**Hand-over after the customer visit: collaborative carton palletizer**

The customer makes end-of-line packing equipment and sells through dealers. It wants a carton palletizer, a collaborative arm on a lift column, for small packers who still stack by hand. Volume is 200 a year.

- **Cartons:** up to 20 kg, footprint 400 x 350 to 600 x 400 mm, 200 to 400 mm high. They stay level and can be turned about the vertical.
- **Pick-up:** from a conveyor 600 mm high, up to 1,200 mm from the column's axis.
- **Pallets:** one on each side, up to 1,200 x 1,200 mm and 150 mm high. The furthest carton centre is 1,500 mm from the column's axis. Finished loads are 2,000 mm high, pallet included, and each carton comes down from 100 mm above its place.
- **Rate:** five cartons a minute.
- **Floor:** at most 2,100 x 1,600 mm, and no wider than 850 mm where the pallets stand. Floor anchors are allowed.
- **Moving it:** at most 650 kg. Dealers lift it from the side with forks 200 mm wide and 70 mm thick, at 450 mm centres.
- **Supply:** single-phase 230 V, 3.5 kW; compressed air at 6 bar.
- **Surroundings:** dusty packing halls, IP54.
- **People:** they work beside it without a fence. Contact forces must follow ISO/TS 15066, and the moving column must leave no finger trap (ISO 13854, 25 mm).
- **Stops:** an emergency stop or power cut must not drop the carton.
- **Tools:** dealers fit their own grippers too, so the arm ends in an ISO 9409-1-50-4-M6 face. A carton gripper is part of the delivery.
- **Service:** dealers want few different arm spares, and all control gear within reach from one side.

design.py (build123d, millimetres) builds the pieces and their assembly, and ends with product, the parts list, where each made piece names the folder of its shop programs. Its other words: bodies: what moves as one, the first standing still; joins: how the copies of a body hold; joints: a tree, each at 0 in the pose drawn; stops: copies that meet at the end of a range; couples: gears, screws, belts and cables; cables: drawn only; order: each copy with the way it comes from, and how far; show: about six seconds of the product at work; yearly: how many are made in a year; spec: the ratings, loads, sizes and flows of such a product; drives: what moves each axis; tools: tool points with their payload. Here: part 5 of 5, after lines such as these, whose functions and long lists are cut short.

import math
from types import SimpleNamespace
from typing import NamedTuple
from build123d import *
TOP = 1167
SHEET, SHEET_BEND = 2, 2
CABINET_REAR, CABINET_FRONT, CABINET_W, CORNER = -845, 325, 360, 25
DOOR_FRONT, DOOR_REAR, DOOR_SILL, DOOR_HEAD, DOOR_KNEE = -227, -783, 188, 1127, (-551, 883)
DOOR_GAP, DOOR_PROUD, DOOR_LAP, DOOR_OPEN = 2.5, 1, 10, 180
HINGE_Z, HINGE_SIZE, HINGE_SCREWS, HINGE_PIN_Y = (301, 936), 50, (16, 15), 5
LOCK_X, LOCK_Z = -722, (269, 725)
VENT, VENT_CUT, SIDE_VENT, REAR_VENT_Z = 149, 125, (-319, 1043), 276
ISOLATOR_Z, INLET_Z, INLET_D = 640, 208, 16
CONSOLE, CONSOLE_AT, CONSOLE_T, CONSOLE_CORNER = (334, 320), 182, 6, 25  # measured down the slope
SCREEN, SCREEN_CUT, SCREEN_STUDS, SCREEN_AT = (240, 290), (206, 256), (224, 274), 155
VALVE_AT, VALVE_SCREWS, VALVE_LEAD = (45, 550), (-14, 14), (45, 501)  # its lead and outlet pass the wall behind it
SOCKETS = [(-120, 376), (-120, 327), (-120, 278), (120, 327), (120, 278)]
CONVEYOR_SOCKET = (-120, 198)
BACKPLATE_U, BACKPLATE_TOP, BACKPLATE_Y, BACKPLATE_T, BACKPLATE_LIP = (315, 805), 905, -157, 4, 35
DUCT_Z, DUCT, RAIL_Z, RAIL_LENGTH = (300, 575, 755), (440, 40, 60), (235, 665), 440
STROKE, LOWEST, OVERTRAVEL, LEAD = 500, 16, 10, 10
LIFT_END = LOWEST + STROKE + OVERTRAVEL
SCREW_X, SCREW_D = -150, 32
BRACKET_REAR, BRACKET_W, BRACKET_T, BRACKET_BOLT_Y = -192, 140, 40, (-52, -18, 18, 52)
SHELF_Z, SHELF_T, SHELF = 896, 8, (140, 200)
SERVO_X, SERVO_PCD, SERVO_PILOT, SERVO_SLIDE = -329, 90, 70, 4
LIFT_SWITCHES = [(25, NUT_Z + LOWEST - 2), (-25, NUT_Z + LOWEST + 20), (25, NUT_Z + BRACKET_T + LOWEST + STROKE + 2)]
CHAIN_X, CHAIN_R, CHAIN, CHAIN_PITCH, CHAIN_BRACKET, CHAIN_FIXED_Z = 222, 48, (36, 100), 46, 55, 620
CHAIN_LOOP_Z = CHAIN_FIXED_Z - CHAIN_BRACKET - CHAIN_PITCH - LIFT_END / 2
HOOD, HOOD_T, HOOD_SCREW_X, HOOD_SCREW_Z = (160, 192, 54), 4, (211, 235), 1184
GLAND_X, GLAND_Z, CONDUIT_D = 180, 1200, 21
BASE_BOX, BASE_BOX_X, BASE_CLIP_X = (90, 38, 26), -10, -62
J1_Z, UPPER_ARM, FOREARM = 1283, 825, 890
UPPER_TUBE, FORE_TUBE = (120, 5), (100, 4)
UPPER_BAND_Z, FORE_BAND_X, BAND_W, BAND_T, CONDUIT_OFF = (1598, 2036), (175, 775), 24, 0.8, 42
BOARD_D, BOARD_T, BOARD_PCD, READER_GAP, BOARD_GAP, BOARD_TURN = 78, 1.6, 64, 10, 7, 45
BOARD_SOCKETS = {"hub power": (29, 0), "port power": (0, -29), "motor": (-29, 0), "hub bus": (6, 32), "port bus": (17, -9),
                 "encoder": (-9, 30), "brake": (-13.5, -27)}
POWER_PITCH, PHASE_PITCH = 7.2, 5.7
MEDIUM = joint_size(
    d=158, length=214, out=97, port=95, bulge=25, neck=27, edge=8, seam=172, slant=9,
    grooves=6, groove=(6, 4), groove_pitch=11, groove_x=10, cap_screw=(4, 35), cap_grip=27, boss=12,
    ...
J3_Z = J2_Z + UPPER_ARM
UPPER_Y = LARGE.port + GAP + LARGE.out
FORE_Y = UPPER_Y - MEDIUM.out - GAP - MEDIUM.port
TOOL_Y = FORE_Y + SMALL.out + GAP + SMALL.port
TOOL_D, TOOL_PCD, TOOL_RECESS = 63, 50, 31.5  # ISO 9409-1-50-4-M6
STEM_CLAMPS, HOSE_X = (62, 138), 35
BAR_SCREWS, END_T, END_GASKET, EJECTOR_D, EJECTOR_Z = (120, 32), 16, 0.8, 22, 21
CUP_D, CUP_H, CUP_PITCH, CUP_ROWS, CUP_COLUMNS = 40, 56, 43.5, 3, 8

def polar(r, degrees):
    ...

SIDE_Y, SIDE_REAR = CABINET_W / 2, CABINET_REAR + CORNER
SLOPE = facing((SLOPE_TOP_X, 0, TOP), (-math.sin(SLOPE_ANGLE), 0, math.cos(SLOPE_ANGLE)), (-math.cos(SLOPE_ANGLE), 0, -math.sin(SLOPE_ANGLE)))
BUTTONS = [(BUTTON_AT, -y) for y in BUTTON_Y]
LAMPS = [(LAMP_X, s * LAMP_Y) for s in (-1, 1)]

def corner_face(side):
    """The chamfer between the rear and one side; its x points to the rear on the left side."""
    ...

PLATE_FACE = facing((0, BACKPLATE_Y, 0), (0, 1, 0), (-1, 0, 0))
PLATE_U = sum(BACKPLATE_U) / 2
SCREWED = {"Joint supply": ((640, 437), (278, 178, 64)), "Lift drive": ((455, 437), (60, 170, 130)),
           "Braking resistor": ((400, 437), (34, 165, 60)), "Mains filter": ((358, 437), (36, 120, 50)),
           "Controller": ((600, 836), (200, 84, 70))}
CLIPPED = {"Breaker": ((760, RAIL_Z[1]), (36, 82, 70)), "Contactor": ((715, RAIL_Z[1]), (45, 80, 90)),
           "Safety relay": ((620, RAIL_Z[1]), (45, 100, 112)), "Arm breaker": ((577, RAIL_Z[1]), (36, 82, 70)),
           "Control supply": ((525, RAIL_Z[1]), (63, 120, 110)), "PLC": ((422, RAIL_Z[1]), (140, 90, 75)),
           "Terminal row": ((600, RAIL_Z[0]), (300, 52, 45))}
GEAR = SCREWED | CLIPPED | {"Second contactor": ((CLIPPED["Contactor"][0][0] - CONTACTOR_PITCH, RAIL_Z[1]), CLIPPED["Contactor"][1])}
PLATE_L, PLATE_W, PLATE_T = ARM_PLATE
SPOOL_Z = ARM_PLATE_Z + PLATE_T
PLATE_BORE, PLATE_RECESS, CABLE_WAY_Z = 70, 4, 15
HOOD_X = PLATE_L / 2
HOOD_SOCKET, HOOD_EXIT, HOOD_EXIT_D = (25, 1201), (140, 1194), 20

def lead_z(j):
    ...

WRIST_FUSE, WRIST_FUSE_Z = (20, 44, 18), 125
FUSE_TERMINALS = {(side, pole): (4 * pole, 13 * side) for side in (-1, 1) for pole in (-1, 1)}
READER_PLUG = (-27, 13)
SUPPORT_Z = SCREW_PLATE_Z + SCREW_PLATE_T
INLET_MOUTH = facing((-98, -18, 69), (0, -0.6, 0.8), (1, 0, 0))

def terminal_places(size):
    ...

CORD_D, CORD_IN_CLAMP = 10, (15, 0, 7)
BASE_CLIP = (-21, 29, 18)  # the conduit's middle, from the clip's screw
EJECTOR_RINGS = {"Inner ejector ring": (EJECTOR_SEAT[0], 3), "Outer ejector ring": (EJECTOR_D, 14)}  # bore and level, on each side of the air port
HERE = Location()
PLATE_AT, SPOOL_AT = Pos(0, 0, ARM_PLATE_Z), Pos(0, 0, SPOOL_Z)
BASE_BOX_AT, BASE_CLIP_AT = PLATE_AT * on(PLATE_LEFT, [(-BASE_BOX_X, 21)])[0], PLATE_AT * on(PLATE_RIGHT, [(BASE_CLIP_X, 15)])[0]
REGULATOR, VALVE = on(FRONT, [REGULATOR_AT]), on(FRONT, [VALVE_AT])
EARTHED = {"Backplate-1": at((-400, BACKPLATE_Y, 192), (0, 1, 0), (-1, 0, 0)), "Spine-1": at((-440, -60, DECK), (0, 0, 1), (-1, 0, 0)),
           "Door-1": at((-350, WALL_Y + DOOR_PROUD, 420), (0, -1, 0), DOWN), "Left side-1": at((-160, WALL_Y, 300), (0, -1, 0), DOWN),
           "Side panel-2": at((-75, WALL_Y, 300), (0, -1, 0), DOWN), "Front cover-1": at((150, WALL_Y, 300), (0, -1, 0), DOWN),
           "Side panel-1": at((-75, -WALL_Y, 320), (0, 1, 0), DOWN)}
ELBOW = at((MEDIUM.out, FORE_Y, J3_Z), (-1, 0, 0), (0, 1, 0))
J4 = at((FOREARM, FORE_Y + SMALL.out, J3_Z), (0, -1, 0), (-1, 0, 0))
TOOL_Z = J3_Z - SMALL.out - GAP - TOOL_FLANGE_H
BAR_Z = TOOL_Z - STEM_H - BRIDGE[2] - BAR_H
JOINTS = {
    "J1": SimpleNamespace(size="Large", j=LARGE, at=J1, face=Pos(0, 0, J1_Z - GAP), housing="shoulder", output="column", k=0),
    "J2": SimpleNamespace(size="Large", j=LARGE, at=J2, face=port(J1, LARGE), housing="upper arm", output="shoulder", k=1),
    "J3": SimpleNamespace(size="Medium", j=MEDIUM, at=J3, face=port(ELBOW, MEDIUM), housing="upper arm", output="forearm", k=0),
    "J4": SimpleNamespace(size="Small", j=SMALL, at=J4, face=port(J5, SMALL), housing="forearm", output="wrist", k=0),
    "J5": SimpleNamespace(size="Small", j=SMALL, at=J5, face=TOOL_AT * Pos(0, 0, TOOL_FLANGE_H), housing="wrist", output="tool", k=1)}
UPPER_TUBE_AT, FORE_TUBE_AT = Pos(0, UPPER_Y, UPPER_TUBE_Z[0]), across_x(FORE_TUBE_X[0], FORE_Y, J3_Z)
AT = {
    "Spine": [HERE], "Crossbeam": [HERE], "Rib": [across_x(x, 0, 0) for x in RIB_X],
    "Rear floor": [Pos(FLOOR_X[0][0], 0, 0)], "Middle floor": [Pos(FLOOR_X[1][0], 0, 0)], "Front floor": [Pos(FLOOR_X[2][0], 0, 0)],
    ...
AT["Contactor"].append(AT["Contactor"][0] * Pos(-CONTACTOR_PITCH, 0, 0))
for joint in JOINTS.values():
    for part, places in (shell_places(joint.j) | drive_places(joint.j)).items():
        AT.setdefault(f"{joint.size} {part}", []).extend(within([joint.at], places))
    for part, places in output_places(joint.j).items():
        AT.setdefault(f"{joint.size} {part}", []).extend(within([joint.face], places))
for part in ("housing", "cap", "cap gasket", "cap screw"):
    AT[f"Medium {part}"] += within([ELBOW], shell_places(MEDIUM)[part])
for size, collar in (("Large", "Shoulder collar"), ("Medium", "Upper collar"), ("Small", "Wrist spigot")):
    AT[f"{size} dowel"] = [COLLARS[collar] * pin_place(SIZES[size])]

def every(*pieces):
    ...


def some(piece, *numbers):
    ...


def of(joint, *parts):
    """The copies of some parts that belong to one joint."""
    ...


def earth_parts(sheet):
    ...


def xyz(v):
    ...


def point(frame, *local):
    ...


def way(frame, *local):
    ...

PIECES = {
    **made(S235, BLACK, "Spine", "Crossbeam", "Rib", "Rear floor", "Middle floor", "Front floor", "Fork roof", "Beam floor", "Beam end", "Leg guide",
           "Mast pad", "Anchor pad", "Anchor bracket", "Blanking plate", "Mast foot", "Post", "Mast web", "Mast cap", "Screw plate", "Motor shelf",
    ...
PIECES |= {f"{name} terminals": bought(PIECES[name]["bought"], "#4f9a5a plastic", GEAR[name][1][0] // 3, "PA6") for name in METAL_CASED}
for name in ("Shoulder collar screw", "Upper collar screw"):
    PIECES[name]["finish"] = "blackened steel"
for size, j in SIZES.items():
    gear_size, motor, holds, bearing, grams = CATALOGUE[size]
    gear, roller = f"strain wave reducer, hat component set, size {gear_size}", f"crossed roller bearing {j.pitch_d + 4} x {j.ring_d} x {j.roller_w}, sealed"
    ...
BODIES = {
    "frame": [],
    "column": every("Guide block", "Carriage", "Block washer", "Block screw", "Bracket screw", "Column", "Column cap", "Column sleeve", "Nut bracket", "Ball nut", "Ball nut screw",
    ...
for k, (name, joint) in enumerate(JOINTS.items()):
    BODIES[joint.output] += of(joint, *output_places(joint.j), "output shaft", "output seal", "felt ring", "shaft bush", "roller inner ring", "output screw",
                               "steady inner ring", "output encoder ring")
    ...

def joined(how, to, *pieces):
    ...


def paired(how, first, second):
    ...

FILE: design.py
# The screws of joints, lift and gripper are set with medium thread locker
JOINS = [
    # MIG welds of base, mast and column; TIG, spot and stud welds of the cabinet
    *joined("weld", "Spine-1", "Rib", "Rear floor", "Middle floor", "Front floor", "Fork roof", "Mast pad", "Crossbeam"),
    *joined("weld", "Crossbeam-1", "Beam floor", "Beam end", "Leg guide"), *paired("weld", every("Anchor pad"), ["Rib-1"] * 2 + ["Crossbeam-1"] * 2),
    *joined("weld", "Mast foot-1", "Post", "Mast web"), *(join for post in every("Post") for join in joined("weld", post, "Mast web", "Mast cap", "Screw plate", "Motor shelf")),
    *joined("weld", "Column-1", "Carriage", "Column cap"), *joined("weld", "Roof-1", "Right side", "Left side"), *joined("weld", "Door spacer-1", "Left side", "Door frame"),
    *paired("weld", every("Stiffener"), ["Door-1", "Door-1", *every("Side panel")]), *paired("weld", [*EARTHED, "Roof-1"], every("Weld stud")),
    *joined("weld", "Front cover-1", "Front foot", "Front top"), *joined("weld", "Column cap-1", "Column sleeve"),
    [*every("Column sleeve"), "weld"], ["Column sleeve-2", "Carriage-1", "weld"], *joined("glue", "Sleeve wiper-1", "Top guard"),
    ["Wiper bar-1", "Top guard-1", "glue"], ["Chain wiper-1", "Front top-1", "glue"], ["Chain plug-1", "Chain moving run-1", "glue"],
    ["Door seal-1", "Door frame-1", "glue"], ["Filter fan-1", "Right side-1", "snap"], ["Filter vent-1", "Roof-1", "snap"],
    *paired("snap", every("Grommet"), ["Right side-1", "Left side-1", "Front cover-1", "Front cover-1"]), ["Hood grommet-1", "Chain hood-1", "snap"],
    *paired("glue", every("Cable holder"), ["Right side-1", "Front cover-1"]), ["Terminal row-1", "Mounting rail-1", "snap"],
    *joined("snap", "Mounting rail-2", "Breaker", "Contactor", "Safety relay", "Arm breaker", "Control supply", "PLC"),
    ["End bearing inner ring-1", "Ball screw-1", "press"], *joined("press", "Arm plate-1", "Spool dowel"),
    *joined("glue", "Upper arm tube-1", "Shoulder collar", "Upper collar"), *joined("glue", "Forearm tube-1", "Elbow collar", "Wrist spigot"),
    *joined("clamp", "Upper arm tube-1", "Upper arm band"), *joined("clamp", "Forearm tube-1", "Forearm band"),
    *joined("press", "Inlet hose-1", "Inlet elbow", "Air coupler"),
    *joined("clamp", "Stem-1", "Stem clamp"), ["Y fitting-1", "Stem clamp-2", "clamp"], ["Tool dowel-1", "Tool flange-1", "press"],
    *paired("press", every("Large dowel", "Medium dowel", "Small dowel"), ["Large housing-2", "Medium housing-1", "Small housing-1"]),
    ["Stem dowel-1", "Stem-1", "press"], ["Wrist fuse-1", "Medium housing-2", "glue"], *paired("glue", every("Gap pad"), every("Drive board"))]
# The encoder rings sit on a retaining compound of medium strength, and come off with a puller
for joint, driven, board in zip(JOINTS.values(), ("Base spool-1", "Large housing-1", "Medium housing-2", "Small housing-2", "Tool flange-1"), every("Drive board")):
    JOINS += [[pin, driven, "press"] for pin in of(joint, "drive pin")] + [[*of(joint, "board bush"), board, "snap"]]
    for part, to, how in (("output shaft", "output flange", "glue"), ("felt ring", "output flange", "glue"), ("shaft bush", "output shaft", "press"),
                          ("steady inner ring", "output shaft", "press"), ("stack pin", "roller outer ring", "press"),
                          ("stator", "motor case", "glue"), ("shaft seal", "motor case", "press"), ("lead bush", "motor case", "press"),
                          ("rotor", "rotor shaft", "glue"), ("bearing inner ring", "rotor shaft", "press"), ("wave generator", "rotor shaft", "press"),
                          ("brake disc", "rotor shaft", "press"), ("motor encoder ring", "rotor shaft", "glue"), ("output encoder ring", "output shaft", "glue")):
        JOINS += paired(how, of(joint, part), of(joint, to) * 2)

# ---------------------------------------------------------------- axes and drives
# Ratio of the gear; direction; range from the pose as drawn; rated and peak torque; speed.
# J2 and J3 are rated at their gears' permitted average torque; their peaks are the gears' repeated peaks. Sizes 40 and 32 are the largest that the housings take.
# With 20 kg under the hanging gripper J3 holds 312 N m with the forearm level, and J2 472 at the conveyor, 673 over a pallet's far corner and 759 at full stretch.
# The motors give 3.8 x 121 x 0.75 = 345 and 6.2 x 161 x 0.75 = 750 continuously. The gears carry the carton for half a cycle: their cubic means are about 255 and 500.
# The controller slows J2 as the reach grows (70 degrees a second at 1400, 20 at full stretch), so that it stops within 0.5 s under its peak.
# These are the joints' own ranges; the controller narrows them where the arm would meet itself or the cabinet
AXES = {"J1": (100, (0, 0, 1), (-180, 180), 240, 700, 180), "J2": (160, (0, 1, 0), (-180, 180), 586, 841, 120), "J3": (120, (0, 1, 0), (-270, 90), 281, 459, 150),
        "J4": (120, (0, 1, 0), (-180, 180), 52, 113, 210), "J5": (120, (0, 0, 1), (-180, 180), 52, 113, 210)}
MOTIONS = [{"name": "lift", "type": "slide", "on": "frame", "moves": "column", "at": [0, 0, SPOOL_Z], "axis": [0, 0, 1], "range": [0, LIFT_END]},
           {"name": "lift screw", "type": "hinge", "on": "frame", "moves": "lift screw", "at": [SCREW_X, 0, SUPPORT_Z], "axis": [0, 0, 1]},
           {"name": "lift motor", "type": "hinge", "on": "frame", "moves": "lift motor", "at": [SERVO_X, 0, SHELF_Z], "axis": [0, 0, 1]},
           {"name": "door", "type": "hinge", "on": "frame", "moves": "door", "at": [DOOR_FRONT, SIDE_Y + HINGE_PIN_Y, HINGE_Z[0]], "axis": [0, 0, -1],
            "range": [0, DOOR_OPEN], "after": {"lower lock": 90, "upper lock": 90}, "holds_by": ["Lock cam-2", "Door frame-1"]},
           *({"name": lock, "type": "hinge", "on": "door", "moves": lock, "at": [LOCK_X, SIDE_Y, LOCK_Z[k]], "axis": [0, 1, 0], "range": [0, 90],
              "holds_by": [f"Lock spindle-{k + 1}", f"Lock housing-{k + 1}"]} for k, lock in enumerate(("lower lock", "upper lock")))]
COUPLES = [{"follows": "lift screw", "drive": "lift", "ratio": -360 / LEAD, "between": ["Ball screw-1", "Ball nut-1"], "unit": True},
           {"follows": "lift motor", "drive": "lift screw", "between": ["Servo pulley-1", "Screw pulley-1"], "belt": "Belt-1"}]
DRIVES = [{"joint": "lift", "by": ["Servo case-1", "Servo shaft-1"], "rated": 3400, "peak": 8000, "speed": 210, "brake": True}]
for k, (name, joint) in enumerate(JOINTS.items()):
    ratio, axis, span, rated, peak, speed = AXES[name]
    carried = k < 2  # the housings of J1 and J2 turn on their own outputs
    parent, child = (joint.output, joint.housing) if carried else (joint.housing, joint.output)
    pivot = {"type": "hinge", "at": point(joint.at, 0, 0, joint.j.roller_z), "axis": list(axis)}
    MOTIONS += [{"name": name, "on": parent, "moves": child, **pivot, "range": list(span)}, {"name": f"{name} rotor", "on": joint.housing, "moves": f"{name} rotor", **pivot}]
    COUPLES.append({"follows": f"{name} rotor", "drive": name, "ratio": (ratio + 1) * (-1 if carried else 1), "between": of(joint, "wave generator", "circular spline"), "unit": True})
    DRIVES.append({"joint": name, "by": of(joint, "stator", "rotor"), "rated": rated, "peak": peak, "speed": speed, "brake": True})

# ---------------------------------------------------------------- order of assembly
ABOVE, BELOW, AHEAD, BEHIND, FROM_LEFT, FROM_RIGHT = [0, 0, 1], [0, 0, -1], [1, 0, 0], [-1, 0, 0], [0, 1, 0], [0, -1, 0]


def put(copies, source=None, travel=60, **more):
    copies = every(copies) if isinstance(copies, str) else copies
    return {"put": copies, **({"from": source, "travel": travel} if source else {}), **more}


def group(name, *steps):
    return {"group": name, "steps": list(steps)}


def along_own_axes(piece, travel=60, numbers=None):
    """Screws and the like, each from its own head's side; those that come the same way go in together."""
    sets = {}
    for k in numbers or range(1, len(AT[piece]) + 1):
        sets.setdefault(tuple(way(AT[piece][k - 1])), []).append(f"{piece}-{k}")
    return [put(copies, list(source), travel) for source, copies in sets.items()]


def earthed(sheet):
    return [put([copy], way(EARTHED[sheet]), 20) for copy in earth_parts(sheet)]


def in_turn(piece, together, source):
    """Screws that stand round a tube, a few at a time."""
    return [put(every(piece)[k:k + together], source) for k in range(0, len(AT[piece]), together)]


def joint_steps(name):
    """A joint is stacked from the cap's side onto the face that its output drives."""
    joint, number = JOINTS[name], list(JOINTS).index(name) + 1
    back, front, long = way(joint.at), way(joint.at, 0, 0, -1), joint.j.length
    part = lambda *parts, source=back, travel=long: put(of(joint, *parts), source, travel)
    return [
        group(f"{name} output", put(of(joint, "output flange")), part("output shaft", travel=20), part("felt ring"), part("shaft bush", source=front, travel=20),
              put(of(joint, "output seal"), in_place="opened")),
        group(f"{name} rotor set", put(of(joint, "rotor shaft")), part("rotor"),
              *(put([of(joint, "bearing inner ring")[k], of(joint, "bearing outer ring")[k]], source, 80) for k, source in enumerate((front, back)))),
        group(f"{name} motor", put(of(joint, "motor case")), part("stator"), part("lead bush", source=way(joint.at, -1, 0, 0), travel=20),
              part("shaft seal", source=front), put([f"@{name} rotor set"], back, long), part("bearing shim"),
              part("bearing plate"), part("brake", "brake disc"), part("brake screw"), part("motor encoder ring"), part("wave generator", source=front)),
        group(f"{name} board", put(some("Drive board", number)), part("board bush", travel=20), put(some("Gap pad", number), back, 20)),
        part("drive pin"), put([f"@{name} output"], back, 30), part("circular spline"), part("roller inner ring", "roller outer ring"), part("output screw"),
        part("stack pin"), part("flexspline"), put([f"@{name} motor"], back, long), part("housing"), part("housing screw"),
        part("steady inner ring", "steady outer ring"), part("output encoder ring"), part("reader standoff"),
        part("encoder reader"), part("board standoff"), put([f"@{name} board"], back, long), part("board screw"),
        part("cap gasket"), part("cap"), part("cap screw")]


SLOPE_OUT, SLOPE_IN = way(SLOPE.location), way(SLOPE.location, 0, 0, -1)
ORDER = [
    # Base
    group("beam", put("Crossbeam"), put("Leg guide", BELOW, 160), *(put(some("Beam end", k), source) for k, source in ((1, FROM_RIGHT), (2, FROM_LEFT))), put("Beam floor", BELOW)),
    put("Spine"), put("Mast pad", BELOW, 160), put("Rib", BELOW, 160), put("Fork roof", BELOW, 110), put(every("Rear floor", "Middle floor", "Front floor"), BELOW),
    put(["@beam"], AHEAD), *along_own_axes("Anchor pad"), put(some("Anchor bracket", 1, 2), BEHIND), put(some("Anchor bracket", 3, 4), AHEAD),
    *along_own_axes("Anchor screw"), *along_own_axes("Blanking plate", 20), *along_own_axes("Blanking screw", 20),
    # Switchgear
    put("Backplate", ABOVE), put("Backplate screw", ABOVE, 20), *earthed("Backplate-1"), *earthed("Spine-1"),
    put(every("Mounting rail", "Wire duct", *SCREWED, "Joint supply terminals", "Mains filter terminals"), FROM_LEFT, 15),
    put(every("Rail screw", "Switchgear screw"), FROM_LEFT, 15), put(every(*CLIPPED, "Control supply terminals"), FROM_LEFT, 15),
    # Lift
    group("mast", put("Mast foot"), put("Post", ABOVE), put("Screw plate", AHEAD, 150), put("Mast web", BEHIND), put("Motor shelf", BEHIND), put("Mast cap", ABOVE)),
    put(["@mast"], ABOVE), put("Mast bolt", ABOVE), put("Guide rail", AHEAD), put("Guide rail screw", AHEAD), put("Low buffer", ABOVE), put("High buffer", BELOW, 30),
    put(some("Guide block", 1, 3), ABOVE, 960), put(some("Guide block", 2, 4), ABOVE, 660), put("Lift switch", BEHIND, 70), *along_own_axes("Lift switch nut", 50),
    put("End support", ABOVE, 30), put("End support washer", ABOVE, 20), put("End support screw", ABOVE, 30),
    group("screw", put(every("Ball screw", "Ball nut")), put("Nut bracket", ABOVE, 720), put("Ball nut screw", BELOW, 40),
          put(every("End bearing inner ring", "End bearing outer ring"), BELOW)),
    put(["@screw"], path=[[0, 0, 25], [200, 0, 0]]), put(every("Support housing", "Support rings"), ABOVE, 130), put("Support screw", ABOVE), put("Support locknut", ABOVE, 80),
    group("servo", put(every("Servo case", "Servo shaft")), put("Servo pulley", ABOVE), put(some("Pulley set screw", 2), FROM_LEFT, 20)),
    put(["@servo"], BELOW), put("Servo washer", ABOVE), put("Servo screw", ABOVE), put("Servo nut", BELOW, 180),
    put("Screw pulley", ABOVE), put(some("Pulley set screw", 1), FROM_LEFT, 36), put("Belt", in_place="wound"),
    put("Belt guard", path=[[0, 0, 90], [-300, 0, 0]]), put("Guard screw", ABOVE, 20),
    group("column", put("Column"), put("Carriage", BEHIND), put("Column cap", ABOVE),
          put(some("Column sleeve", 1), AHEAD, 200), put(some("Column sleeve", 2), BEHIND, 200)), put(["@column"], AHEAD, 200),
    put("Block washer", AHEAD), put("Block screw", AHEAD), put("Bracket screw", AHEAD),
    # Cabinet
    group("door", put("Door"), put(some("Stiffener", 1, 2), FROM_RIGHT), *earthed("Door-1"),
          put(every("Lock housing", "Lock spindle"), FROM_LEFT), put("Lock nut", FROM_RIGHT)),
    group("left wall", put("Left side"), put("Door spacer", FROM_RIGHT), put("Door frame", FROM_RIGHT), *earthed("Left side-1")),
    group("cabinet", put("Roof"), put("Right side", FROM_RIGHT), put(["@left wall"], FROM_LEFT),
          *(put(every(part)[-1:], AHEAD, 20) for part in ("Weld stud", "Cord clamp", "Stud nut")),
          put("Door seal", FROM_LEFT), put("Filter fan", FROM_RIGHT, 80), put("Filter vent", BEHIND),
          *along_own_axes("Grommet", 60, (1, 2)), put(some("Cable holder", 1), FROM_LEFT),
          put(every("Isolator plate", "Isolator knob"), BEHIND), put("Isolator switch", AHEAD), put("Console", SLOPE_OUT),
          put(every("Touch panel", "Stop button", "Push button", "Key switch"), SLOPE_OUT), put(every("Touch panel nut", "Button nut"), SLOPE_IN),
          put(every("Lamp base", "Lamp dome"), ABOVE), put("Lamp nut", BELOW), put("Tie bar", BELOW), put(some("Tie screw", 1, 2), ABOVE),
          put("Top guard", BELOW, 20), put("Top guard screw", BELOW, 20), put("Sleeve wiper", AHEAD, 260),
          put(["@door"], FROM_LEFT), put(every("Cabinet hinge leaf", "Door hinge leaf"), FROM_LEFT), put(every("Hinge screw", "Door hinge screw"), FROM_LEFT), put("Hinge nut", FROM_RIGHT),
          put("Lock cam", FROM_RIGHT), put("Lock screw", FROM_RIGHT)),
    put(["@cabinet"], ABOVE, 1200),
    group("pedestal", put("Arm plate"), put("Spool dowel", ABOVE), put("Base spool", ABOVE), put("Spool screw", BELOW), put("Base box", FROM_LEFT), put("Base box screw", FROM_LEFT),
          put("Base clip", FROM_RIGHT), put("Base clip screw", FROM_RIGHT)),
    put(["@pedestal"], ABOVE), put("Arm plate screw", ABOVE),
    group("hood", put("Chain hood"), put("Hood grommet", FROM_LEFT), put("Conduit elbow", FROM_RIGHT), put("Conduit elbow nut", FROM_LEFT, 20), put("Tool socket", AHEAD), put(some("Socket nut", 2), BEHIND, 20)),
    put("Chain post", ABOVE), put("Chain post screw", ABOVE, 20), put(["@hood"], AHEAD), put("Hood screw", AHEAD, 20),
    put("Hood plate", AHEAD, 20), put("Hood plate screw", AHEAD, 20),
    group("chain", put(every("Chain fixed run", "Chain moving run")), put("Chain plug", ABOVE), *along_own_axes("Chain carrier"), *along_own_axes("Carrier screw", 20, range(1, 5))),
    put(["@chain"], path=[[0, 0, -30], [200, 0, 0]]), put("Chain screw", path=[[50, 0, 0], [0, 0, 80]]), *along_own_axes("Carrier screw", 20, range(5, 9)),
    put("Wiper bar", FROM_LEFT, 340),
    group("air unit", put("Regulator"), *(step for part in ("Regulator knob", "Regulator gauge", "Regulator bowl", "Inlet collar") for step in along_own_axes(part, 20)),
          put("Inlet elbow", FROM_RIGHT, 20), put("Inlet hose", way(REGULATOR[0] * INLET_MOUTH.location), 20), *along_own_axes("Air coupler", 20),
          put("Air nipple", FROM_LEFT, 20), put("Air valve", FROM_LEFT, 20), put("Valve fitting", BEHIND, 20)),
    group("front", put("Front cover"), put("Front foot", BELOW), put("Front top", ABOVE), put("Chain wiper", BELOW), *earthed("Front cover-1"),
          put(some("Grommet", 3, 4), AHEAD), put(some("Cable holder", 2), FROM_LEFT), put(["@air unit"], AHEAD), put("Air unit screw", BEHIND),
          put(every("Bulkhead", "Sensor socket", "Conveyor socket"), AHEAD), put(every("Bulkhead nut", "Sensor socket nut") + some("Socket nut", 1), BEHIND)),
    *(group(f"panel {k}", put(some("Side panel", k)), put(some("Stiffener", k + 2), inside), *earthed(f"Side panel-{k}")) for k, inside in ((1, FROM_LEFT), (2, FROM_RIGHT))),
    put(["@front"], AHEAD, 250), put(["@panel 1"], FROM_RIGHT, 80), put(["@panel 2"], FROM_LEFT, 80),
    put("Foot screw", ABOVE, 20), put(some("Tie screw", *range(3, 9)), ABOVE, 20),
    # Arm
    *joint_steps("J1"), *joint_steps("J2"),
    group("upper tube", put("Upper arm tube"), put("Shoulder collar", BELOW, 100), put("Upper collar", ABOVE, 100), *along_own_axes("Tube screw", 20, range(1, 9))),
    put("Large dowel", ABOVE), put(["@upper tube"], ABOVE), *in_turn("Shoulder collar screw", 3, ABOVE),
    group("elbow", put(some("Medium housing", 2)), put("Elbow collar", AHEAD, 80), put("Elbow collar screw", BEHIND, 160), put("Wrist fuse", BEHIND, 90),
          put(some("Medium cap gasket", 2), BEHIND), put(some("Medium cap", 2), BEHIND), put(some("Medium cap screw", 5, 6, 7, 8), BEHIND, 80), *joint_steps("J3"), put("Medium dowel", BELOW)),
    put(["@elbow"], ABOVE), *in_turn("Upper collar screw", 3, BELOW), put("Forearm tube", AHEAD, 100), *along_own_axes("Tube screw", 20, range(9, 13)),
    group("wrist", put("Tool flange"), put("Tool dowel", BELOW), *joint_steps("J5"), *joint_steps("J4"), put("Small dowel", BEHIND), put("Wrist spigot", BEHIND),
          put("Wrist spigot screw", BEHIND, 80)),
    put(["@wrist"], AHEAD, 100), *along_own_axes("Tube screw", 20, range(13, 17)), put(every("Upper arm band", "Forearm band"), in_place="opened"),
    put("Upper band lock", BEHIND), put(some("Band clip", 1, 2), BEHIND), put("Forearm band lock", ABOVE), put(some("Band clip", 3, 4), ABOVE),
    # Gripper
    put("Stem", BELOW), put("Stem dowel", BELOW), *in_turn("Stem screw", 1, BELOW), put(["Stem clamp-1", "Stem tie-1"], BELOW, 160), put(["Stem clamp-2", "Stem tie-2"], BELOW, 80), put("Y fitting", BELOW, 80),
    *(step for k in (1, 2) for step in (
        group(f"cartridge {k}", put(some("Ejector", k)), put([f"{name}-{k}" for name in EJECTOR_RINGS], in_place="opened")),
        group(f"ejector {k}", put(some("Ejector plate", k)), put([f"@cartridge {k}"], BEHIND),
              put(some("Ejector screw", 2 * k - 1, 2 * k), BEHIND), put(some("Air fitting", k), ABOVE), put(some("Vacuum switch", k), ABOVE)),
        group(f"bar {k}", put(some("Vacuum bar", k)), put(some("Slot nut", *((1, 2), (3, 4))[k - 1]), AHEAD, 240), put(some("Suction cup", *range(24 * k - 23, 24 * k + 1)), BELOW),
              put(some("Bar gasket", k), BEHIND), put(some("End plate", k), BEHIND), put(some("End plate screw", *range(4 * k - 3, 4 * k + 1)), BEHIND),
              put(some("Bar gasket", k + 2), AHEAD), put([f"@ejector {k}"], AHEAD, 170), put(some("End plate screw", *range(4 * k + 5, 4 * k + 9)), AHEAD)))),
    group("gripper", put("Bridge plate"), put(["@bar 1"], BELOW), put(["@bar 2"], BELOW), put("Bar screw", ABOVE)), put(["@gripper"], BELOW), put("Bridge screw", BELOW)]


# ---------------------------------------------------------------- cables and air tubes
BEND = 3.3  # corner radius, in diameters
RED, DARK, VIOLET, GREY, BROWN, NEUTRAL, EARTH, ORANGE, PALE, AIR, YELLOW = (f"{colour} plastic" for colour in (
    "red", "black", "#6a3d9a", "grey", "brown", "blue", "green", "orange", "white", "#1697d0", "yellow"))


def marks(body, frame, *points):
    return [(body, (frame * Pos(*p)).position) for p in points]


def wire(d, finish, corners_):
    """Straight runs between (body, point) corners, each corner rounded."""
    ways = [(b - a).normalized() for (_, a), (_, b) in zip(corners_, corners_[1:])]
    through = [(*corners_[0], ways[0])]
    for (body, p), before, after in zip(corners_[1:], ways, ways[1:]):
        lead = max(BEND * d * math.tan(math.radians(before.get_angle(after)) / 2), d / 2)
        through += [(body, p - before * lead, before)] * ((p - before * lead - through[-1][1]).length > 1) + [(body, p + after * lead, after)]
    through.append((*corners_[-1], ways[-1]))
    return {"d": d, "finish": finish, "through": [[body, xyz(p), xyz(heading)] for body, p, heading in through]}


def hose(d, finish, *through):
    """A free curve through (body, point, heading)."""
    return {"d": d, "finish": finish, "through": [[body, xyz(p), xyz(Vector(heading).normalized())] for body, p, heading in through]}


def sagging(body, clips, sag, heading):
    a, b = (Vector(p) for p in clips)
    return [(body, p, heading) for p in (a, (a + b) / 2 + Vector(sag), b)]


# Inside the arm
# Each lead ends in a keyed plug, and those of the wrist get theirs after threading; only the wires are drawn
# Heights of the mated plugs over the board. The power wires leave sideways, under an angled hood that stands 28 high; the others leave upward and bend over.
BUS_D, LEAD_D, PLUG_H = 4, 2.5, {"power": 25, "motor": 24, "brake": 8, "bus": 7, "encoder": 7}


def plugged(joint, socket_, d, start, shift=(0, 0)):
    """From (x, y) beside or amid the drive board, over it and down into one of its sockets."""
    pad = Vector(BOARD_SOCKETS[socket_]) + Vector(shift)
    pad, z = pad.rotate(Axis.Z, BOARD_TURN), joint.j.board_z + BOARD_T
    top = z + PLUG_H[socket_.split()[-1]] + 3 * d * ("power" not in socket_)
    return marks(joint.housing, joint.at, (*start, top), (pad.X, pad.Y, top), (pad.X, pad.Y, z))


def by_hub(name, core, twist=1):
    """From the output's side through the hollow shaft, where it twists, to the board."""
    joint, y = JOINTS[name], core.lane
    mouth = marks(joint.output, joint.at, (0, twist * y, 0) if twist else (y, 0, 0))
    turned_ = marks(joint.housing, joint.at, (y, 0, joint.j.stack_z)) * (twist < 0) + marks(joint.housing, joint.at, (0, y, joint.j.encoder_z))
    return mouth + turned_ + plugged(joint, f"hub {core.kind}", core.d, (0, y), (0, core.pole))


def by_port(name, core):
    """From the port's axis, up between motor and wall, to the board."""
    joint, j = JOINTS[name], JOINTS[name].j
    x = (max(j.case_d, BOARD_D) + j.d) / 4 - j.wall / 2
    return marks(joint.housing, joint.at, (x, core.lane, j.out)) + plugged(joint, f"port {core.kind}", core.d, (x, core.lane), (core.pole, 0))


def trunk(d):
    """The bus cable and the 48 V pair, side by side."""
    return [SimpleNamespace(kind=kind, d=across, finish=finish, lane=lane * (d / 2 + across / 2 + 0.1), pole=pole * POWER_PITCH / 2)
            for kind, across, finish, lane, pole in (("bus", BUS_D, VIOLET, 1, 0), ("power", d, RED, 0, 1), ("power", d, DARK, -1, -1))]


def turned_over(frame, body, lane, *levels):
    """Half a twist along a tube."""
    return marks(body, frame, *((*polar(lane, 90 * k), z) for k, z in enumerate(levels)))


def at_fuse(core, side):
    """Into the wrist fuse: side 1 from J3, side -1 from the forearm."""
    x, y = FUSE_TERMINALS[side, 1 if core.pole > 0 else -1]
    return marks("forearm", AT["Wrist fuse"][0], (x, y, WRIST_FUSE[2] + 35), (x, y, WRIST_FUSE[2] - 4))

ARM_CABLES = [
    *(wire(c.d, c.finish, by_port("J1", c)[::-1] + by_hub("J2", c, -1)) for c in trunk(4.3)),
    *(wire(c.d, c.finish, by_port("J2", c)[::-1] + turned_over(UPPER_TUBE_AT, "upper arm", c.lane, 100, 280, 460) + by_port("J3", c)) for c in trunk(3.6)),
    *(wire(c.d, c.finish, by_hub("J3", c, 0)[::-1] + marks("forearm", ELBOW, (0, c.lane, MEDIUM.out)) + by_port("J4", c)) for c in trunk(3.6)[:1]),
    *(wire(c.d, c.finish, by_hub("J3", c, 0)[::-1] + marks("forearm", ELBOW, (45, c.lane, MEDIUM.out)) + at_fuse(c, 1)) for c in trunk(3.6)[1:]),
    *(wire(c.d, c.finish, at_fuse(c, -1)[::-1] + marks("forearm", ELBOW, (0, c.lane, MEDIUM.head_z)) + by_port("J4", c)) for c in trunk(2.8)[1:]),
    *(wire(c.d, c.finish, by_hub("J4", c)[::-1][:-1] + marks("wrist", J4, (c.lane, 0, 0)) + by_port("J5", c)) for c in trunk(2.4))]
for joint in JOINTS.values():
    j, d = joint.j, joint.j.lead_d
    for k, finish in enumerate((BROWN, DARK, GREY)):
        (y, up), x = polar(0.6 * d, 210 - 120 * k), -j.case_d / 2 - BEND * d - 2
        out = marks(joint.housing, joint.at, (3 - j.stator_d / 2, y, lead_z(j) + up), (x, y, lead_z(j) + up))
        ARM_CABLES.append(wire(d, finish, out + plugged(joint, "motor", d, (x, (k - 1) * (d + 0.2)), (0, (k - 1) * PHASE_PITCH))))
    beside, z = polar(max(j.brake_d / 2 + 10, BOARD_D / 2 + 4), 250), j.encoder_z - 6
    ARM_CABLES.append(wire(LEAD_D, ORANGE, marks(joint.housing, joint.at, (*polar(j.brake_d / 2, 250), z), (*beside, z)) + plugged(joint, "brake", LEAD_D, beside)))
    (x, y), z = READER_PLUG, j.reader_z + BOARD_T + 1.5
    ARM_CABLES.append(wire(LEAD_D, PALE, marks(joint.housing, joint.at, (x - 2.5, y, z), (x - 19, y, z)) + plugged(joint, "encoder", LEAD_D, (x - 19, y))))

# Inside the cabinet
# A terminal is (unit, 1 for its upper row or -1, number); points are (u, height, depth) on the backplate.
REAR_RISER, FRONT_RISER, RISER_DEPTH, SIDE_LANE = 806, 312, 50, -163
in_duct = {z: 0 for z in DUCT_Z}


def plate(*points):
    return marks("frame", PLATE_FACE.location, *points)


def fixed(*points):
    return marks("frame", HERE, *points)


def terminal(unit, row, number):
    (u, z), size = GEAR[unit]
    return u + terminal_places(size)[number], z + row * (size[1] / 2 - 7), size[2] * 0.7 - 4


def nearest_duct(unit, row, number):
    return min((z for z in DUCT_Z if (z - GEAR[unit][0][1]) * row > 0), key=lambda z: abs(z - GEAR[unit][0][1]))


def lane_in(duct_z):
    """The next free height and depth in a duct."""
    in_duct[duct_z] += 1
    layer, place = divmod(in_duct[duct_z] - 1, 5)
    return duct_z + (place - 2) * 6, 8 + 5 * layer


def into_duct(end, d, lane):
    u, z, deep = terminal(*end)
    over = max(deep + 6 + BEND * d, DUCT[2] + 3 + BEND * d)
    return plate((u, z, deep), (u, z, over), (u, lane[0], over), (u, *lane))


def out_of_duct(lane, riser):
    """Out of a duct's end, and clear of the backplate's lip."""
    inward = 1 if riser < PLATE_U else -1
    return plate((riser + 40 * inward, *lane), (riser, lane[0], RISER_DEPTH + lane[1]))


def link(d, finish, a, b):
    """From terminal to terminal by the ducts."""
    first = lane_in(nearest_duct(*a))
    if nearest_duct(*a) == nearest_duct(*b):
        return wire(d, finish, into_duct(a, d, first) + into_duct(b, d, first)[::-1])
    second = lane_in(nearest_duct(*b))
    riser = REAR_RISER if min(terminal(*a)[0], terminal(*b)[0]) > 420 and max(terminal(*a)[0], terminal(*b)[0]) < 735 else FRONT_RISER
    return wire(d, finish, into_duct(a, d, first) + out_of_duct(first, riser) + (into_duct(b, d, second) + out_of_duct(second, riser))[::-1])


def outward(d, finish, end, riser, beyond):
    """From a terminal along its duct, out of the duct's end and on to a unit off the backplate."""
    lane = lane_in(nearest_duct(*end))
    return wire(d, finish, into_duct(end, d, lane) + out_of_duct(lane, riser) + beyond)


def straight_off(end, depth):
    u, z, deep = terminal(*end)
    return plate((u, z, deep), (u, z, depth))


def into_lug(sheet):
    return marks("door" if sheet == "Door-1" else "frame", EARTHED[sheet], (40, 0, 4.7), (14, 0, 4.7))


def behind_console(place, depth):
    return marks("frame", SLOPE.location, (*place, CONSOLE_T - depth - 25), (*place, CONSOLE_T - depth))


def to_front(end, k, *beyond):
    """From the terminal row along the right wall, past the mast."""
    start, z = straight_off(end, 60 + 6 * (k % 3)), terminal(*end)[1] + 6 * k - 12
    y = start[1][1].Y
    return start + fixed((-310, y, z), (-270, SIDE_LANE, z), (285, SIDE_LANE, z), *beyond)


def chain_way(y, before, after):
    """Along the right wall, down the chain's fixed run, round its loop and up to the hood."""
    x, low = CHAIN_X - 2 * CHAIN_R, CHAIN_LOOP_Z - CHAIN_R + 6
    z, along, riser = CHAIN_FIXED_Z + 60 + y, 244 + y / 2, 160 + y
    return [*before, *fixed((-270, SIDE_LANE, along), (riser, SIDE_LANE, along), (riser, SIDE_LANE, z), (x, -90, z), (x, y, z), (x, y, CHAIN_FIXED_Z - 20)),
            *marks("column", HERE, (x, y, low), (CHAIN_X, y, low), *after)]


MAINS_LINKS = [(("Breaker", -1, 0), ("Mains filter", 1, 0)), (("Mains filter", -1, 0), ("Terminal row", 1, 0)), (("Terminal row", 1, 3), ("Control supply", 1, 0)),
               (("Terminal row", 1, 21), ("Contactor", 1, 0)), (("Contactor", -1, 0), ("Second contactor", -1, 0)),
               (("Second contactor", 1, 0), ("Joint supply", 1, 17)), (("Joint supply", 1, 0), ("Lift drive", 1, 0))]
CABINET_CABLES = [link(3.4, finish, *((unit, row, number + k) for unit, row, number in ends)) for ends in MAINS_LINKS for k, finish in enumerate((BROWN, NEUTRAL))]
CABINET_CABLES += [link(*words) for words in (
    (3.4, EARTH, ("Terminal row", 1, 5), ("Mains filter", -1, 2)), (3.4, EARTH, ("Terminal row", 1, 6), ("Joint supply", -1, 10)),
    (3.4, EARTH, ("Terminal row", 1, 7), ("Lift drive", -1, 0)), (3.4, EARTH, ("Terminal row", 1, 8), ("Control supply", 1, 2)),
    (4, GREY, ("Control supply", -1, 0), ("PLC", -1, 0)), (3.5, GREY, ("Control supply", 1, 4), ("Controller", -1, 15)),
    (3.5, GREY, ("Control supply", -1, 1), ("Safety relay", -1, 0)), (3.5, GREY, ("Safety relay", 1, 0), ("Contactor", 1, 2)),
    (3.5, GREY, ("Contactor", -1, 2), ("Second contactor", -1, 2)), (4, GREY, ("PLC", -1, 1), ("Terminal row", 1, 10)),
    (3.5, GREY, ("Terminal row", 1, 12), ("Lift drive", -1, 2)), (3.5, GREY, ("Control supply", -1, 3), ("Terminal row", 1, 13)),
    (3.4, RED, ("Braking resistor", 1, 0), ("Joint supply", 1, 4)), (3.4, DARK, ("Braking resistor", 1, 1), ("Joint supply", 1, 5)),
    (4.3, RED, ("Joint supply", 1, 8), ("Arm breaker", -1, 0)), (4.3, DARK, ("Joint supply", 1, 9), ("Arm breaker", -1, 1)),
    (4, YELLOW, ("Safety relay", -1, 1), ("Lift drive", -1, 3)), (4, YELLOW, ("Safety relay", -1, 2), ("Terminal row", 1, 17)),
    (4, YELLOW, ("Safety relay", 1, 2), ("Controller", -1, 5)), (BUS_D, VIOLET, ("Controller", -1, 0), ("Terminal row", 1, 16)),
    (3.5, PALE, ("Controller", -1, 1), ("PLC", 1, 0)), (3.5, PALE, ("Controller", -1, 2), ("Lift drive", 1, 4)))]
ISOLATOR_X, INLET = CABINET_REAR + SHEET + 30, corner_face(1).location
CORD_END, (CLAMP_X, CLAMP_Y, CLAMP_Z) = (ISOLATOR_X, 0, 560), point(AT["Cord clamp"][0], *CORD_IN_CLAMP)
CABINET_CABLES += [
    wire(CORD_D, DARK, marks("frame", INLET, (0, INLET_Z, 1.5), (0, INLET_Z, -45))
         + fixed((-801, 136, 262), (CLAMP_X, CLAMP_Y, CLAMP_Z - 45), (CLAMP_X, CLAMP_Y, CLAMP_Z + 55), (ISOLATOR_X, 0, 500), CORD_END)),
    wire(3.4, EARTH, fixed(CORD_END, (ISOLATOR_X, 0, 585), (-780, -30, 585), (-780, -30, 180), (-520, -30, 180), (-480, -137, 180)) + into_lug("Backplate-1"))]
for k, (sheet, stud) in enumerate(EARTHED.items()):
    start, x, lane = straight_off(("Terminal row", -1, 8 + k), 55), stud.position.X, 176 - 4 * k
    u = -start[1][1].X
    across = fixed((-u, -102, 178), (-u, lane, 178))
    between = {"Backplate-1": plate((u - 30, 192, 55)), "Spine-1": fixed((-u, -102, 165)), "Side panel-1": fixed((-u, -102, 178), (-310, -102, 178), (-290, -168, 178), (x, -168, 178)),
               "Door-1": across + fixed((-250, lane, 178), (-250, 150, 330)) + marks("door", HERE, (x, 150, 350))}
    CABINET_CABLES.append(wire(3.4, EARTH, start + between.get(sheet, across + fixed((x, lane, 178))) + into_lug(sheet)))
for k, finish in enumerate((BROWN, NEUTRAL)):
    u, z, deep = terminal("Breaker", 1, k)
    CABINET_CABLES.append(wire(3.4, finish, fixed(CORD_END, (ISOLATOR_X, 0, 570), (ISOLATOR_X, 14 * k - 7, 595), (ISOLATOR_X, 14 * k - 7, ISOLATOR_Z - 30))))
    CABINET_CABLES.append(wire(3.4, finish, fixed((ISOLATOR_X, 14 * k - 7, ISOLATOR_Z + 30), (ISOLATOR_X, 14 * k - 7, z + 6 * k)) + plate((u, z + 6 * k, 90), (u, z, deep))))
for d, finish, number, y, z in ((6, ORANGE, 2, 44, SHELF_Z - 110), (5, PALE, 3, 44, SHELF_Z - 160)):
    start = straight_off(("Lift drive", 1, number), y - BACKPLATE_Y)
    CABINET_CABLES.append(wire(d, finish, start + fixed((start[1][1].X, y, z), (SERVO_X - 12, y, z))))
SWITCH_END = BRACKET_REAR - 62
CABINET_CABLES += [outward(3, DARK, ("PLC", -1, 4 + k), FRONT_RISER, fixed((SWITCH_END - 16, -95, z), (SWITCH_END - 16, y, z), (SWITCH_END, y, z))) for k, (y, z) in enumerate(LIFT_SWITCHES)]
CABINET_CABLES += [outward(3.5, GREY, ("PLC", 1, 2 + k), FRONT_RISER, fixed((-FRONT_RISER, -112, 950), (x, -112, 965), (x, y, 1020), (x, y, TOP - 14))) for k, (x, y) in enumerate(LAMPS)]
CABINET_CABLES.append(outward(3.5, GREY, ("PLC", 1, 4), FRONT_RISER, fixed((-FRONT_RISER, -112, 915), (SIDE_VENT[0], -130, 955), (SIDE_VENT[0], -130, SIDE_VENT[1] - VENT_CUT / 2))))
CABINET_CABLES += [outward(3.5, GREY, end, REAR_RISER, fixed((-REAR_RISER, -95, 830)) + behind_console(place, deep)) for end, place, deep in (
    (("Safety relay", 1, 1), BUTTONS[0], 48), *((("PLC", 1, 6 + k), place, 44) for k, place in enumerate(BUTTONS[1:])))]
CABINET_CABLES.append(wire(5, PALE, straight_off(("Controller", 1, 7), 120) + behind_console((SCREEN_AT, 40), 42)))
CABINET_CABLES += [wire(4.5, DARK, to_front(("Terminal row", -1, k), k, (285, y, z), (CABINET_FRONT - 12, y, z))) for k, (y, z) in enumerate([CONVEYOR_SOCKET, *SOCKETS])]
CABINET_CABLES.append(wire(4.5, DARK, to_front(("Terminal row", -1, 6), 6, (285, *VALVE_LEAD), (CABINET_FRONT + 28, *VALVE_LEAD))))

# Energy chain: 48 V and bus to the base box and on to J1; air and the vacuum switches' lead to the conduit; signals to the tool socket
CHAIN_CABLES, DOWN_THE_MAST = [], fixed((-270, -150, 520))
for k, core in enumerate(trunk(4.3)):
    end, y, z = (("Terminal row", 1, 15), ("Arm breaker", 1, 0), ("Arm breaker", 1, 1))[k], 24 + 6 * k, HOOD_EXIT[1]
    lane = lane_in(nearest_duct(*end))
    box_y, box_x = PLATE_W / 2 + 13, BASE_BOX_X + BASE_BOX[0] / 2 + 24
    way_up = chain_way(y, into_duct(end, core.d, lane) + out_of_duct(lane, FRONT_RISER) + DOWN_THE_MAST * (core.kind == "power"), [
        (CHAIN_X, y, z + 16), (HOOD_EXIT[0] - core.lane, y, z + 16), (HOOD_EXIT[0] - core.lane, 75, z), (HOOD_EXIT[0] - core.lane, box_y, z), (box_x, box_y, z + core.lane)])
    CHAIN_CABLES += [wire(core.d, core.finish, way_up), wire(core.d, core.finish, marks("column", PLATE_AT, (-core.lane, box_y + 10, CABLE_WAY_Z), (-core.lane, 0, CABLE_WAY_Z)) + by_hub("J1", core))]
GLAND = (GLAND_X, 8 - HOOD[1] / 2, GLAND_Z)
CHAIN_CABLES += [
    wire(4.5, GREY, chain_way(12, into_duct(("PLC", 1, 1), 4.5, (DUCT_Z[2], 45)) + out_of_duct((DUCT_Z[2], 45), FRONT_RISER) + DOWN_THE_MAST,
                              [(CHAIN_X, 12, HOOD_SOCKET[1]), (HOOD_X + HOOD[0] - 10, *HOOD_SOCKET)])),
    wire(3, PALE, chain_way(3, into_duct(("PLC", 1, 5), 3, (DUCT_Z[2], 51)) + out_of_duct((DUCT_Z[2], 51), FRONT_RISER) + DOWN_THE_MAST,
                            [(CHAIN_X, 3, GLAND_Z + 7), (GLAND_X, -45, GLAND_Z + 7), (*GLAND[:2], GLAND_Z + 7)])),
    wire(10, AIR, fixed((CABINET_FRONT + 22, *VALVE_AT), (280, *VALVE_AT), (280, 90, 670), (CHAIN_X - 2 * CHAIN_R, 90, 670))
         + chain_way(-10, [], [(CHAIN_X, -10, GLAND_Z), (GLAND_X, -45, GLAND_Z), GLAND])[4:])]

# Outside: the conduit along the arm, and the tubes to the two ejectors
# The 10 mm air tube and the vacuum switches' lead run on inside the conduit to the Y fitting; only the conduit is drawn
CLIP_X, CLIP_Z, DROP = -UPPER_TUBE[0] / 2 - CONDUIT_OFF, J3_Z + FORE_TUBE[0] / 2 + CONDUIT_OFF, (FOREARM + HOSE_X, TOOL_Y)
OUTER_CABLES = [hose(
    CONDUIT_D, "black rubber", ("column", (GLAND_X - 40, -HOOD[1] / 2 - 30, GLAND_Z), BEHIND), ("column", point(BASE_CLIP_AT, *BASE_CLIP), BEHIND),
    ("column", (-215, -85, 1200), (-1, 0.75, -0.15)), ("column", (-322, 60, 1186), (-0.1, 1, -0.03)), ("shoulder", (-235, 195, 1196), (0.65, 1, 0.25)),
    ("shoulder", (-137, 308, 1339), (0.25, 0.05, 1)), *sagging("upper arm", [(CLIP_X, UPPER_Y, z) for z in UPPER_BAND_Z], (-12, 0, 0), ABOVE),
    ("upper arm", (-66, 286, 2104), (0.62, 0.78, 0)), ("upper arm", (55, 335, 2040), (0.8, 0.2, -0.65)),
    ("upper arm", (174, 374, 1985), (1, 0.15, 0.05)), ("forearm", (268, 364, 2090), (0, -0.2, 1)),
    ("forearm", (160, 305, 2225), (-0.8, -0.7, 0.75)), ("forearm", (95, 130, 2298), (-0.2, -1, 0.12)),
    *sagging("forearm", [(x, FORE_Y, CLIP_Z) for x in FORE_BAND_X], (0, 0, -22), AHEAD),
    ("forearm", (915, 28, 2283), (1, 0.02, -0.28)), ("wrist", (1084, 66, 2216), (0.78, 0.45, -0.45)), ("wrist", (1116, 138, 2160), (-0.3, 0.78, -0.5)),
    ("tool", (1020, 174, 2124), (-1, 0.1, -0.25)),
    ("tool", (*DROP, TOOL_Z - STEM_CLAMPS[0] + 14), BELOW), ("tool", (*DROP, TOOL_Z - STEM_CLAMPS[1] + 56), BELOW))]
for s, fitting, switch in zip((-1, 1), AT["Air fitting"], AT["Vacuum switch"]):
    (x, y, z), low = point(fitting, 0, 0, 4), TOOL_Z - STEM_CLAMPS[1] - 14
    loop = ([((x - 92, y + 34, low + 10), (0.25, -0.15, 1)), ((x - 42, y + 12, low + 64), (1, -0.35, 0))] if s < 0 else
            [((x - 64, y - 32, low), (0.7, 0.3, 1)), ((x - 22, y - 10, low + 36), (1, 0.45, 0)), ((x + 3, y, low + 4), (-0.05, 0, -1))])
    ends = [((DROP[0], TOOL_Y + 4.2 * s, low + 6), BELOW), ((DROP[0] + 20, TOOL_Y + 26 * s, low - 27), (0.65, 0.75 * s, 0)), ((x, y, z + 20), BELOW), ((x, y, z), BELOW)]
    OUTER_CABLES.append(hose(8, "#e9dcc8 plastic", *(("tool", p, heading) for p, heading in ends[:2] + loop + ends[2:])))
    # Each switch's three-core lead comes out of the conduit's end, and is taped along its bar's tube
    beside = [((DROP[0] + 13, TOOL_Y + 9 * s, TOOL_Z - STEM_CLAMPS[1] + 58), BELOW), ((DROP[0] + 22, TOOL_Y + 14 * s, low + 10), BELOW)]
    taped = [(Vector(p) + Vector(0, 7, 0), heading) for p, heading in [ends[1], *loop[:2]]]
    OUTER_CABLES.append(hose(3.5, PALE, *(("tool", p, heading) for p, heading in beside + taped + [(point(switch, 0, 0, h), BELOW) for h in (26, 14)])))

# Supply rails
#   230 V, 16 A: mains cord, isolator, C20 breaker, filter, terminal row; its earth core goes to the stud on the backplate.
#       Two contactors in series feed the lift drive and the joint supply. The lift drive's own braking resistor takes what the sinking column returns.
#       Base, door, left side, both side panels and front cover have an earth stud and wire each; roof and right side are welded to the left side.
#   48 V, 62 A: joint supply with its chopper and braking resistor (2400 W at 54 V; the joints return 1700 at most), then the C32 arm breaker.
#       The red and black pair goes through the chain and base box, and from drive board to drive board: 6 mm2 to J2, 4 mm2 to the 15 A fuse in the elbow,
#       2 and 1.5 mm2 to J4 and J5. Each board makes its own 12 V and 3.3 V.
#   24 V, 10 A: control supply, for controller, PLC, safety relay, contactor coils, lift brake, touch panel, fan, lamps, valve, switches and sockets;
#       the sockets have 4 A fuse terminals. Its 0 V is joined to that of the 48 V rail at the terminal row.
# Drivers, inputs and their cables
#   J1 to J5 motors: the three half bridges of the joint's drive board (80 V; 35 A rms held, 55 A peak), by three phase wires to its Mega-Fit socket.
#   J1 to J5 brakes, 48 V: the board's two brake transistors in series, by the orange two-core lead. They close without power.
#   J1 to J5 motor and output encoders: the board's SPI socket, by the white six-core lead. The violet six-core cable links the boards to the terminal row,
#       with CAN FD from the controller and two enable lines from the safety relay; a 120 ohm plug in the free bus socket of J5's board ends it
#   Lift motor with its brake: lift drive, by the orange cable; its encoder by the white one. EtherCAT links lift drive and PLC to the controller.
#   Stop button: both channels of the safety relay, by a grey four-core cable. The relay's instant contacts tell the controller, by a yellow cable, to ramp down.
#       After 0.5 s its delayed contacts open both contactors, both STO inputs and the brake supply of the lift drive (yellow), and both enable lines (yellow).
#       Either line alone takes the supply from a board's gate drivers and breaks its brake's circuit, whatever the 48 V rail or the firmware does.
#   Lower limit, home and upper limit switches, push buttons and key switch: PLC inputs, a cable each. Fan and lamps: PLC outputs, a two-core cable each.
#   Air valve with its pressure switch, pallet sensor sockets and conveyor socket: PLC, by the terminal row. Tool socket: PLC, through the chain.
#       The valve is bistable, so the vacuum stays on through a stop or a power cut while the air's pressure lasts. If that falls, the carton is set down,
#       but only while the arm has power: in a power cut it can still drop.
#   Vacuum switches: PLC inputs, by a pale lead through conduit and chain; the arm lifts only once both report a grip.
#   Touch panel: controller, by one cable for Ethernet and 24 V.
CABLES = ARM_CABLES + CABINET_CABLES + CHAIN_CABLES + OUTER_CABLES

product = {
    "name": "Cobot palletizer on a lift column",
    "yearly": 200,
    "pieces": PIECES,
    "bodies": BODIES,
    "joins": JOINS,
    "joints": MOTIONS,
    "stops": [{"joint": "lift", "at": 0, "between": ["Carriage-1", "Low buffer-1"]},
              {"joint": "lift", "at": LIFT_END, "between": ["Nut bracket-1", "High buffer-1"]}],
    "couples": COUPLES,
    "drives": DRIVES,
    "tools": [{"on": "Bridge plate-1", "at": [FOREARM, TOOL_Y, BAR_Z - CUP_H], "payload_kg": 20}],
    "cables": CABLES,
    "order": ORDER,
    "show": [{"move": {"lift": LOWEST, "J2": 50, "J3": 12, "J4": -62}, "seconds": 1.2},
             {"move": {"lift": 480, "J2": 15, "J3": -5, "J4": -10}, "seconds": 1.4},
             {"move": {"J1": 95, "J5": -95}, "seconds": 1.2},
             {"move": {"lift": 60, "J2": 45, "J3": 20, "J4": -65}, "seconds": 1.2},
             {"move": {"lift": 0, "J1": 0, "J2": 0, "J3": 0, "J4": 0, "J5": 0}, "seconds": 1.4}],
    # IP54 is still to be tested, with the wiper round the chain, the plug in its upper end, and silicone in the side panels' seams and between rear top guard and roof
    "spec": {"grams": 510000, "volts": 230, "watts": 3500, "ip": 54, "mates": [["Tool flange-1", f"PCD {TOOL_PCD}"]],
             "flows": [{"of": "air", "bar": 6, "in": point(AT["Air coupler"][0], 0, 0, 55), "out": [CABINET_FRONT + 25, *VALVE_AT], "bore": 6},
                       {"of": "air", "bar": 0, "in": point(AT["Suction cup"][0], 0, 0, 3 - CUP_H), "out": point(AT["Ejector"][0], 0, 0, END_T), "bore": 4}]},
}
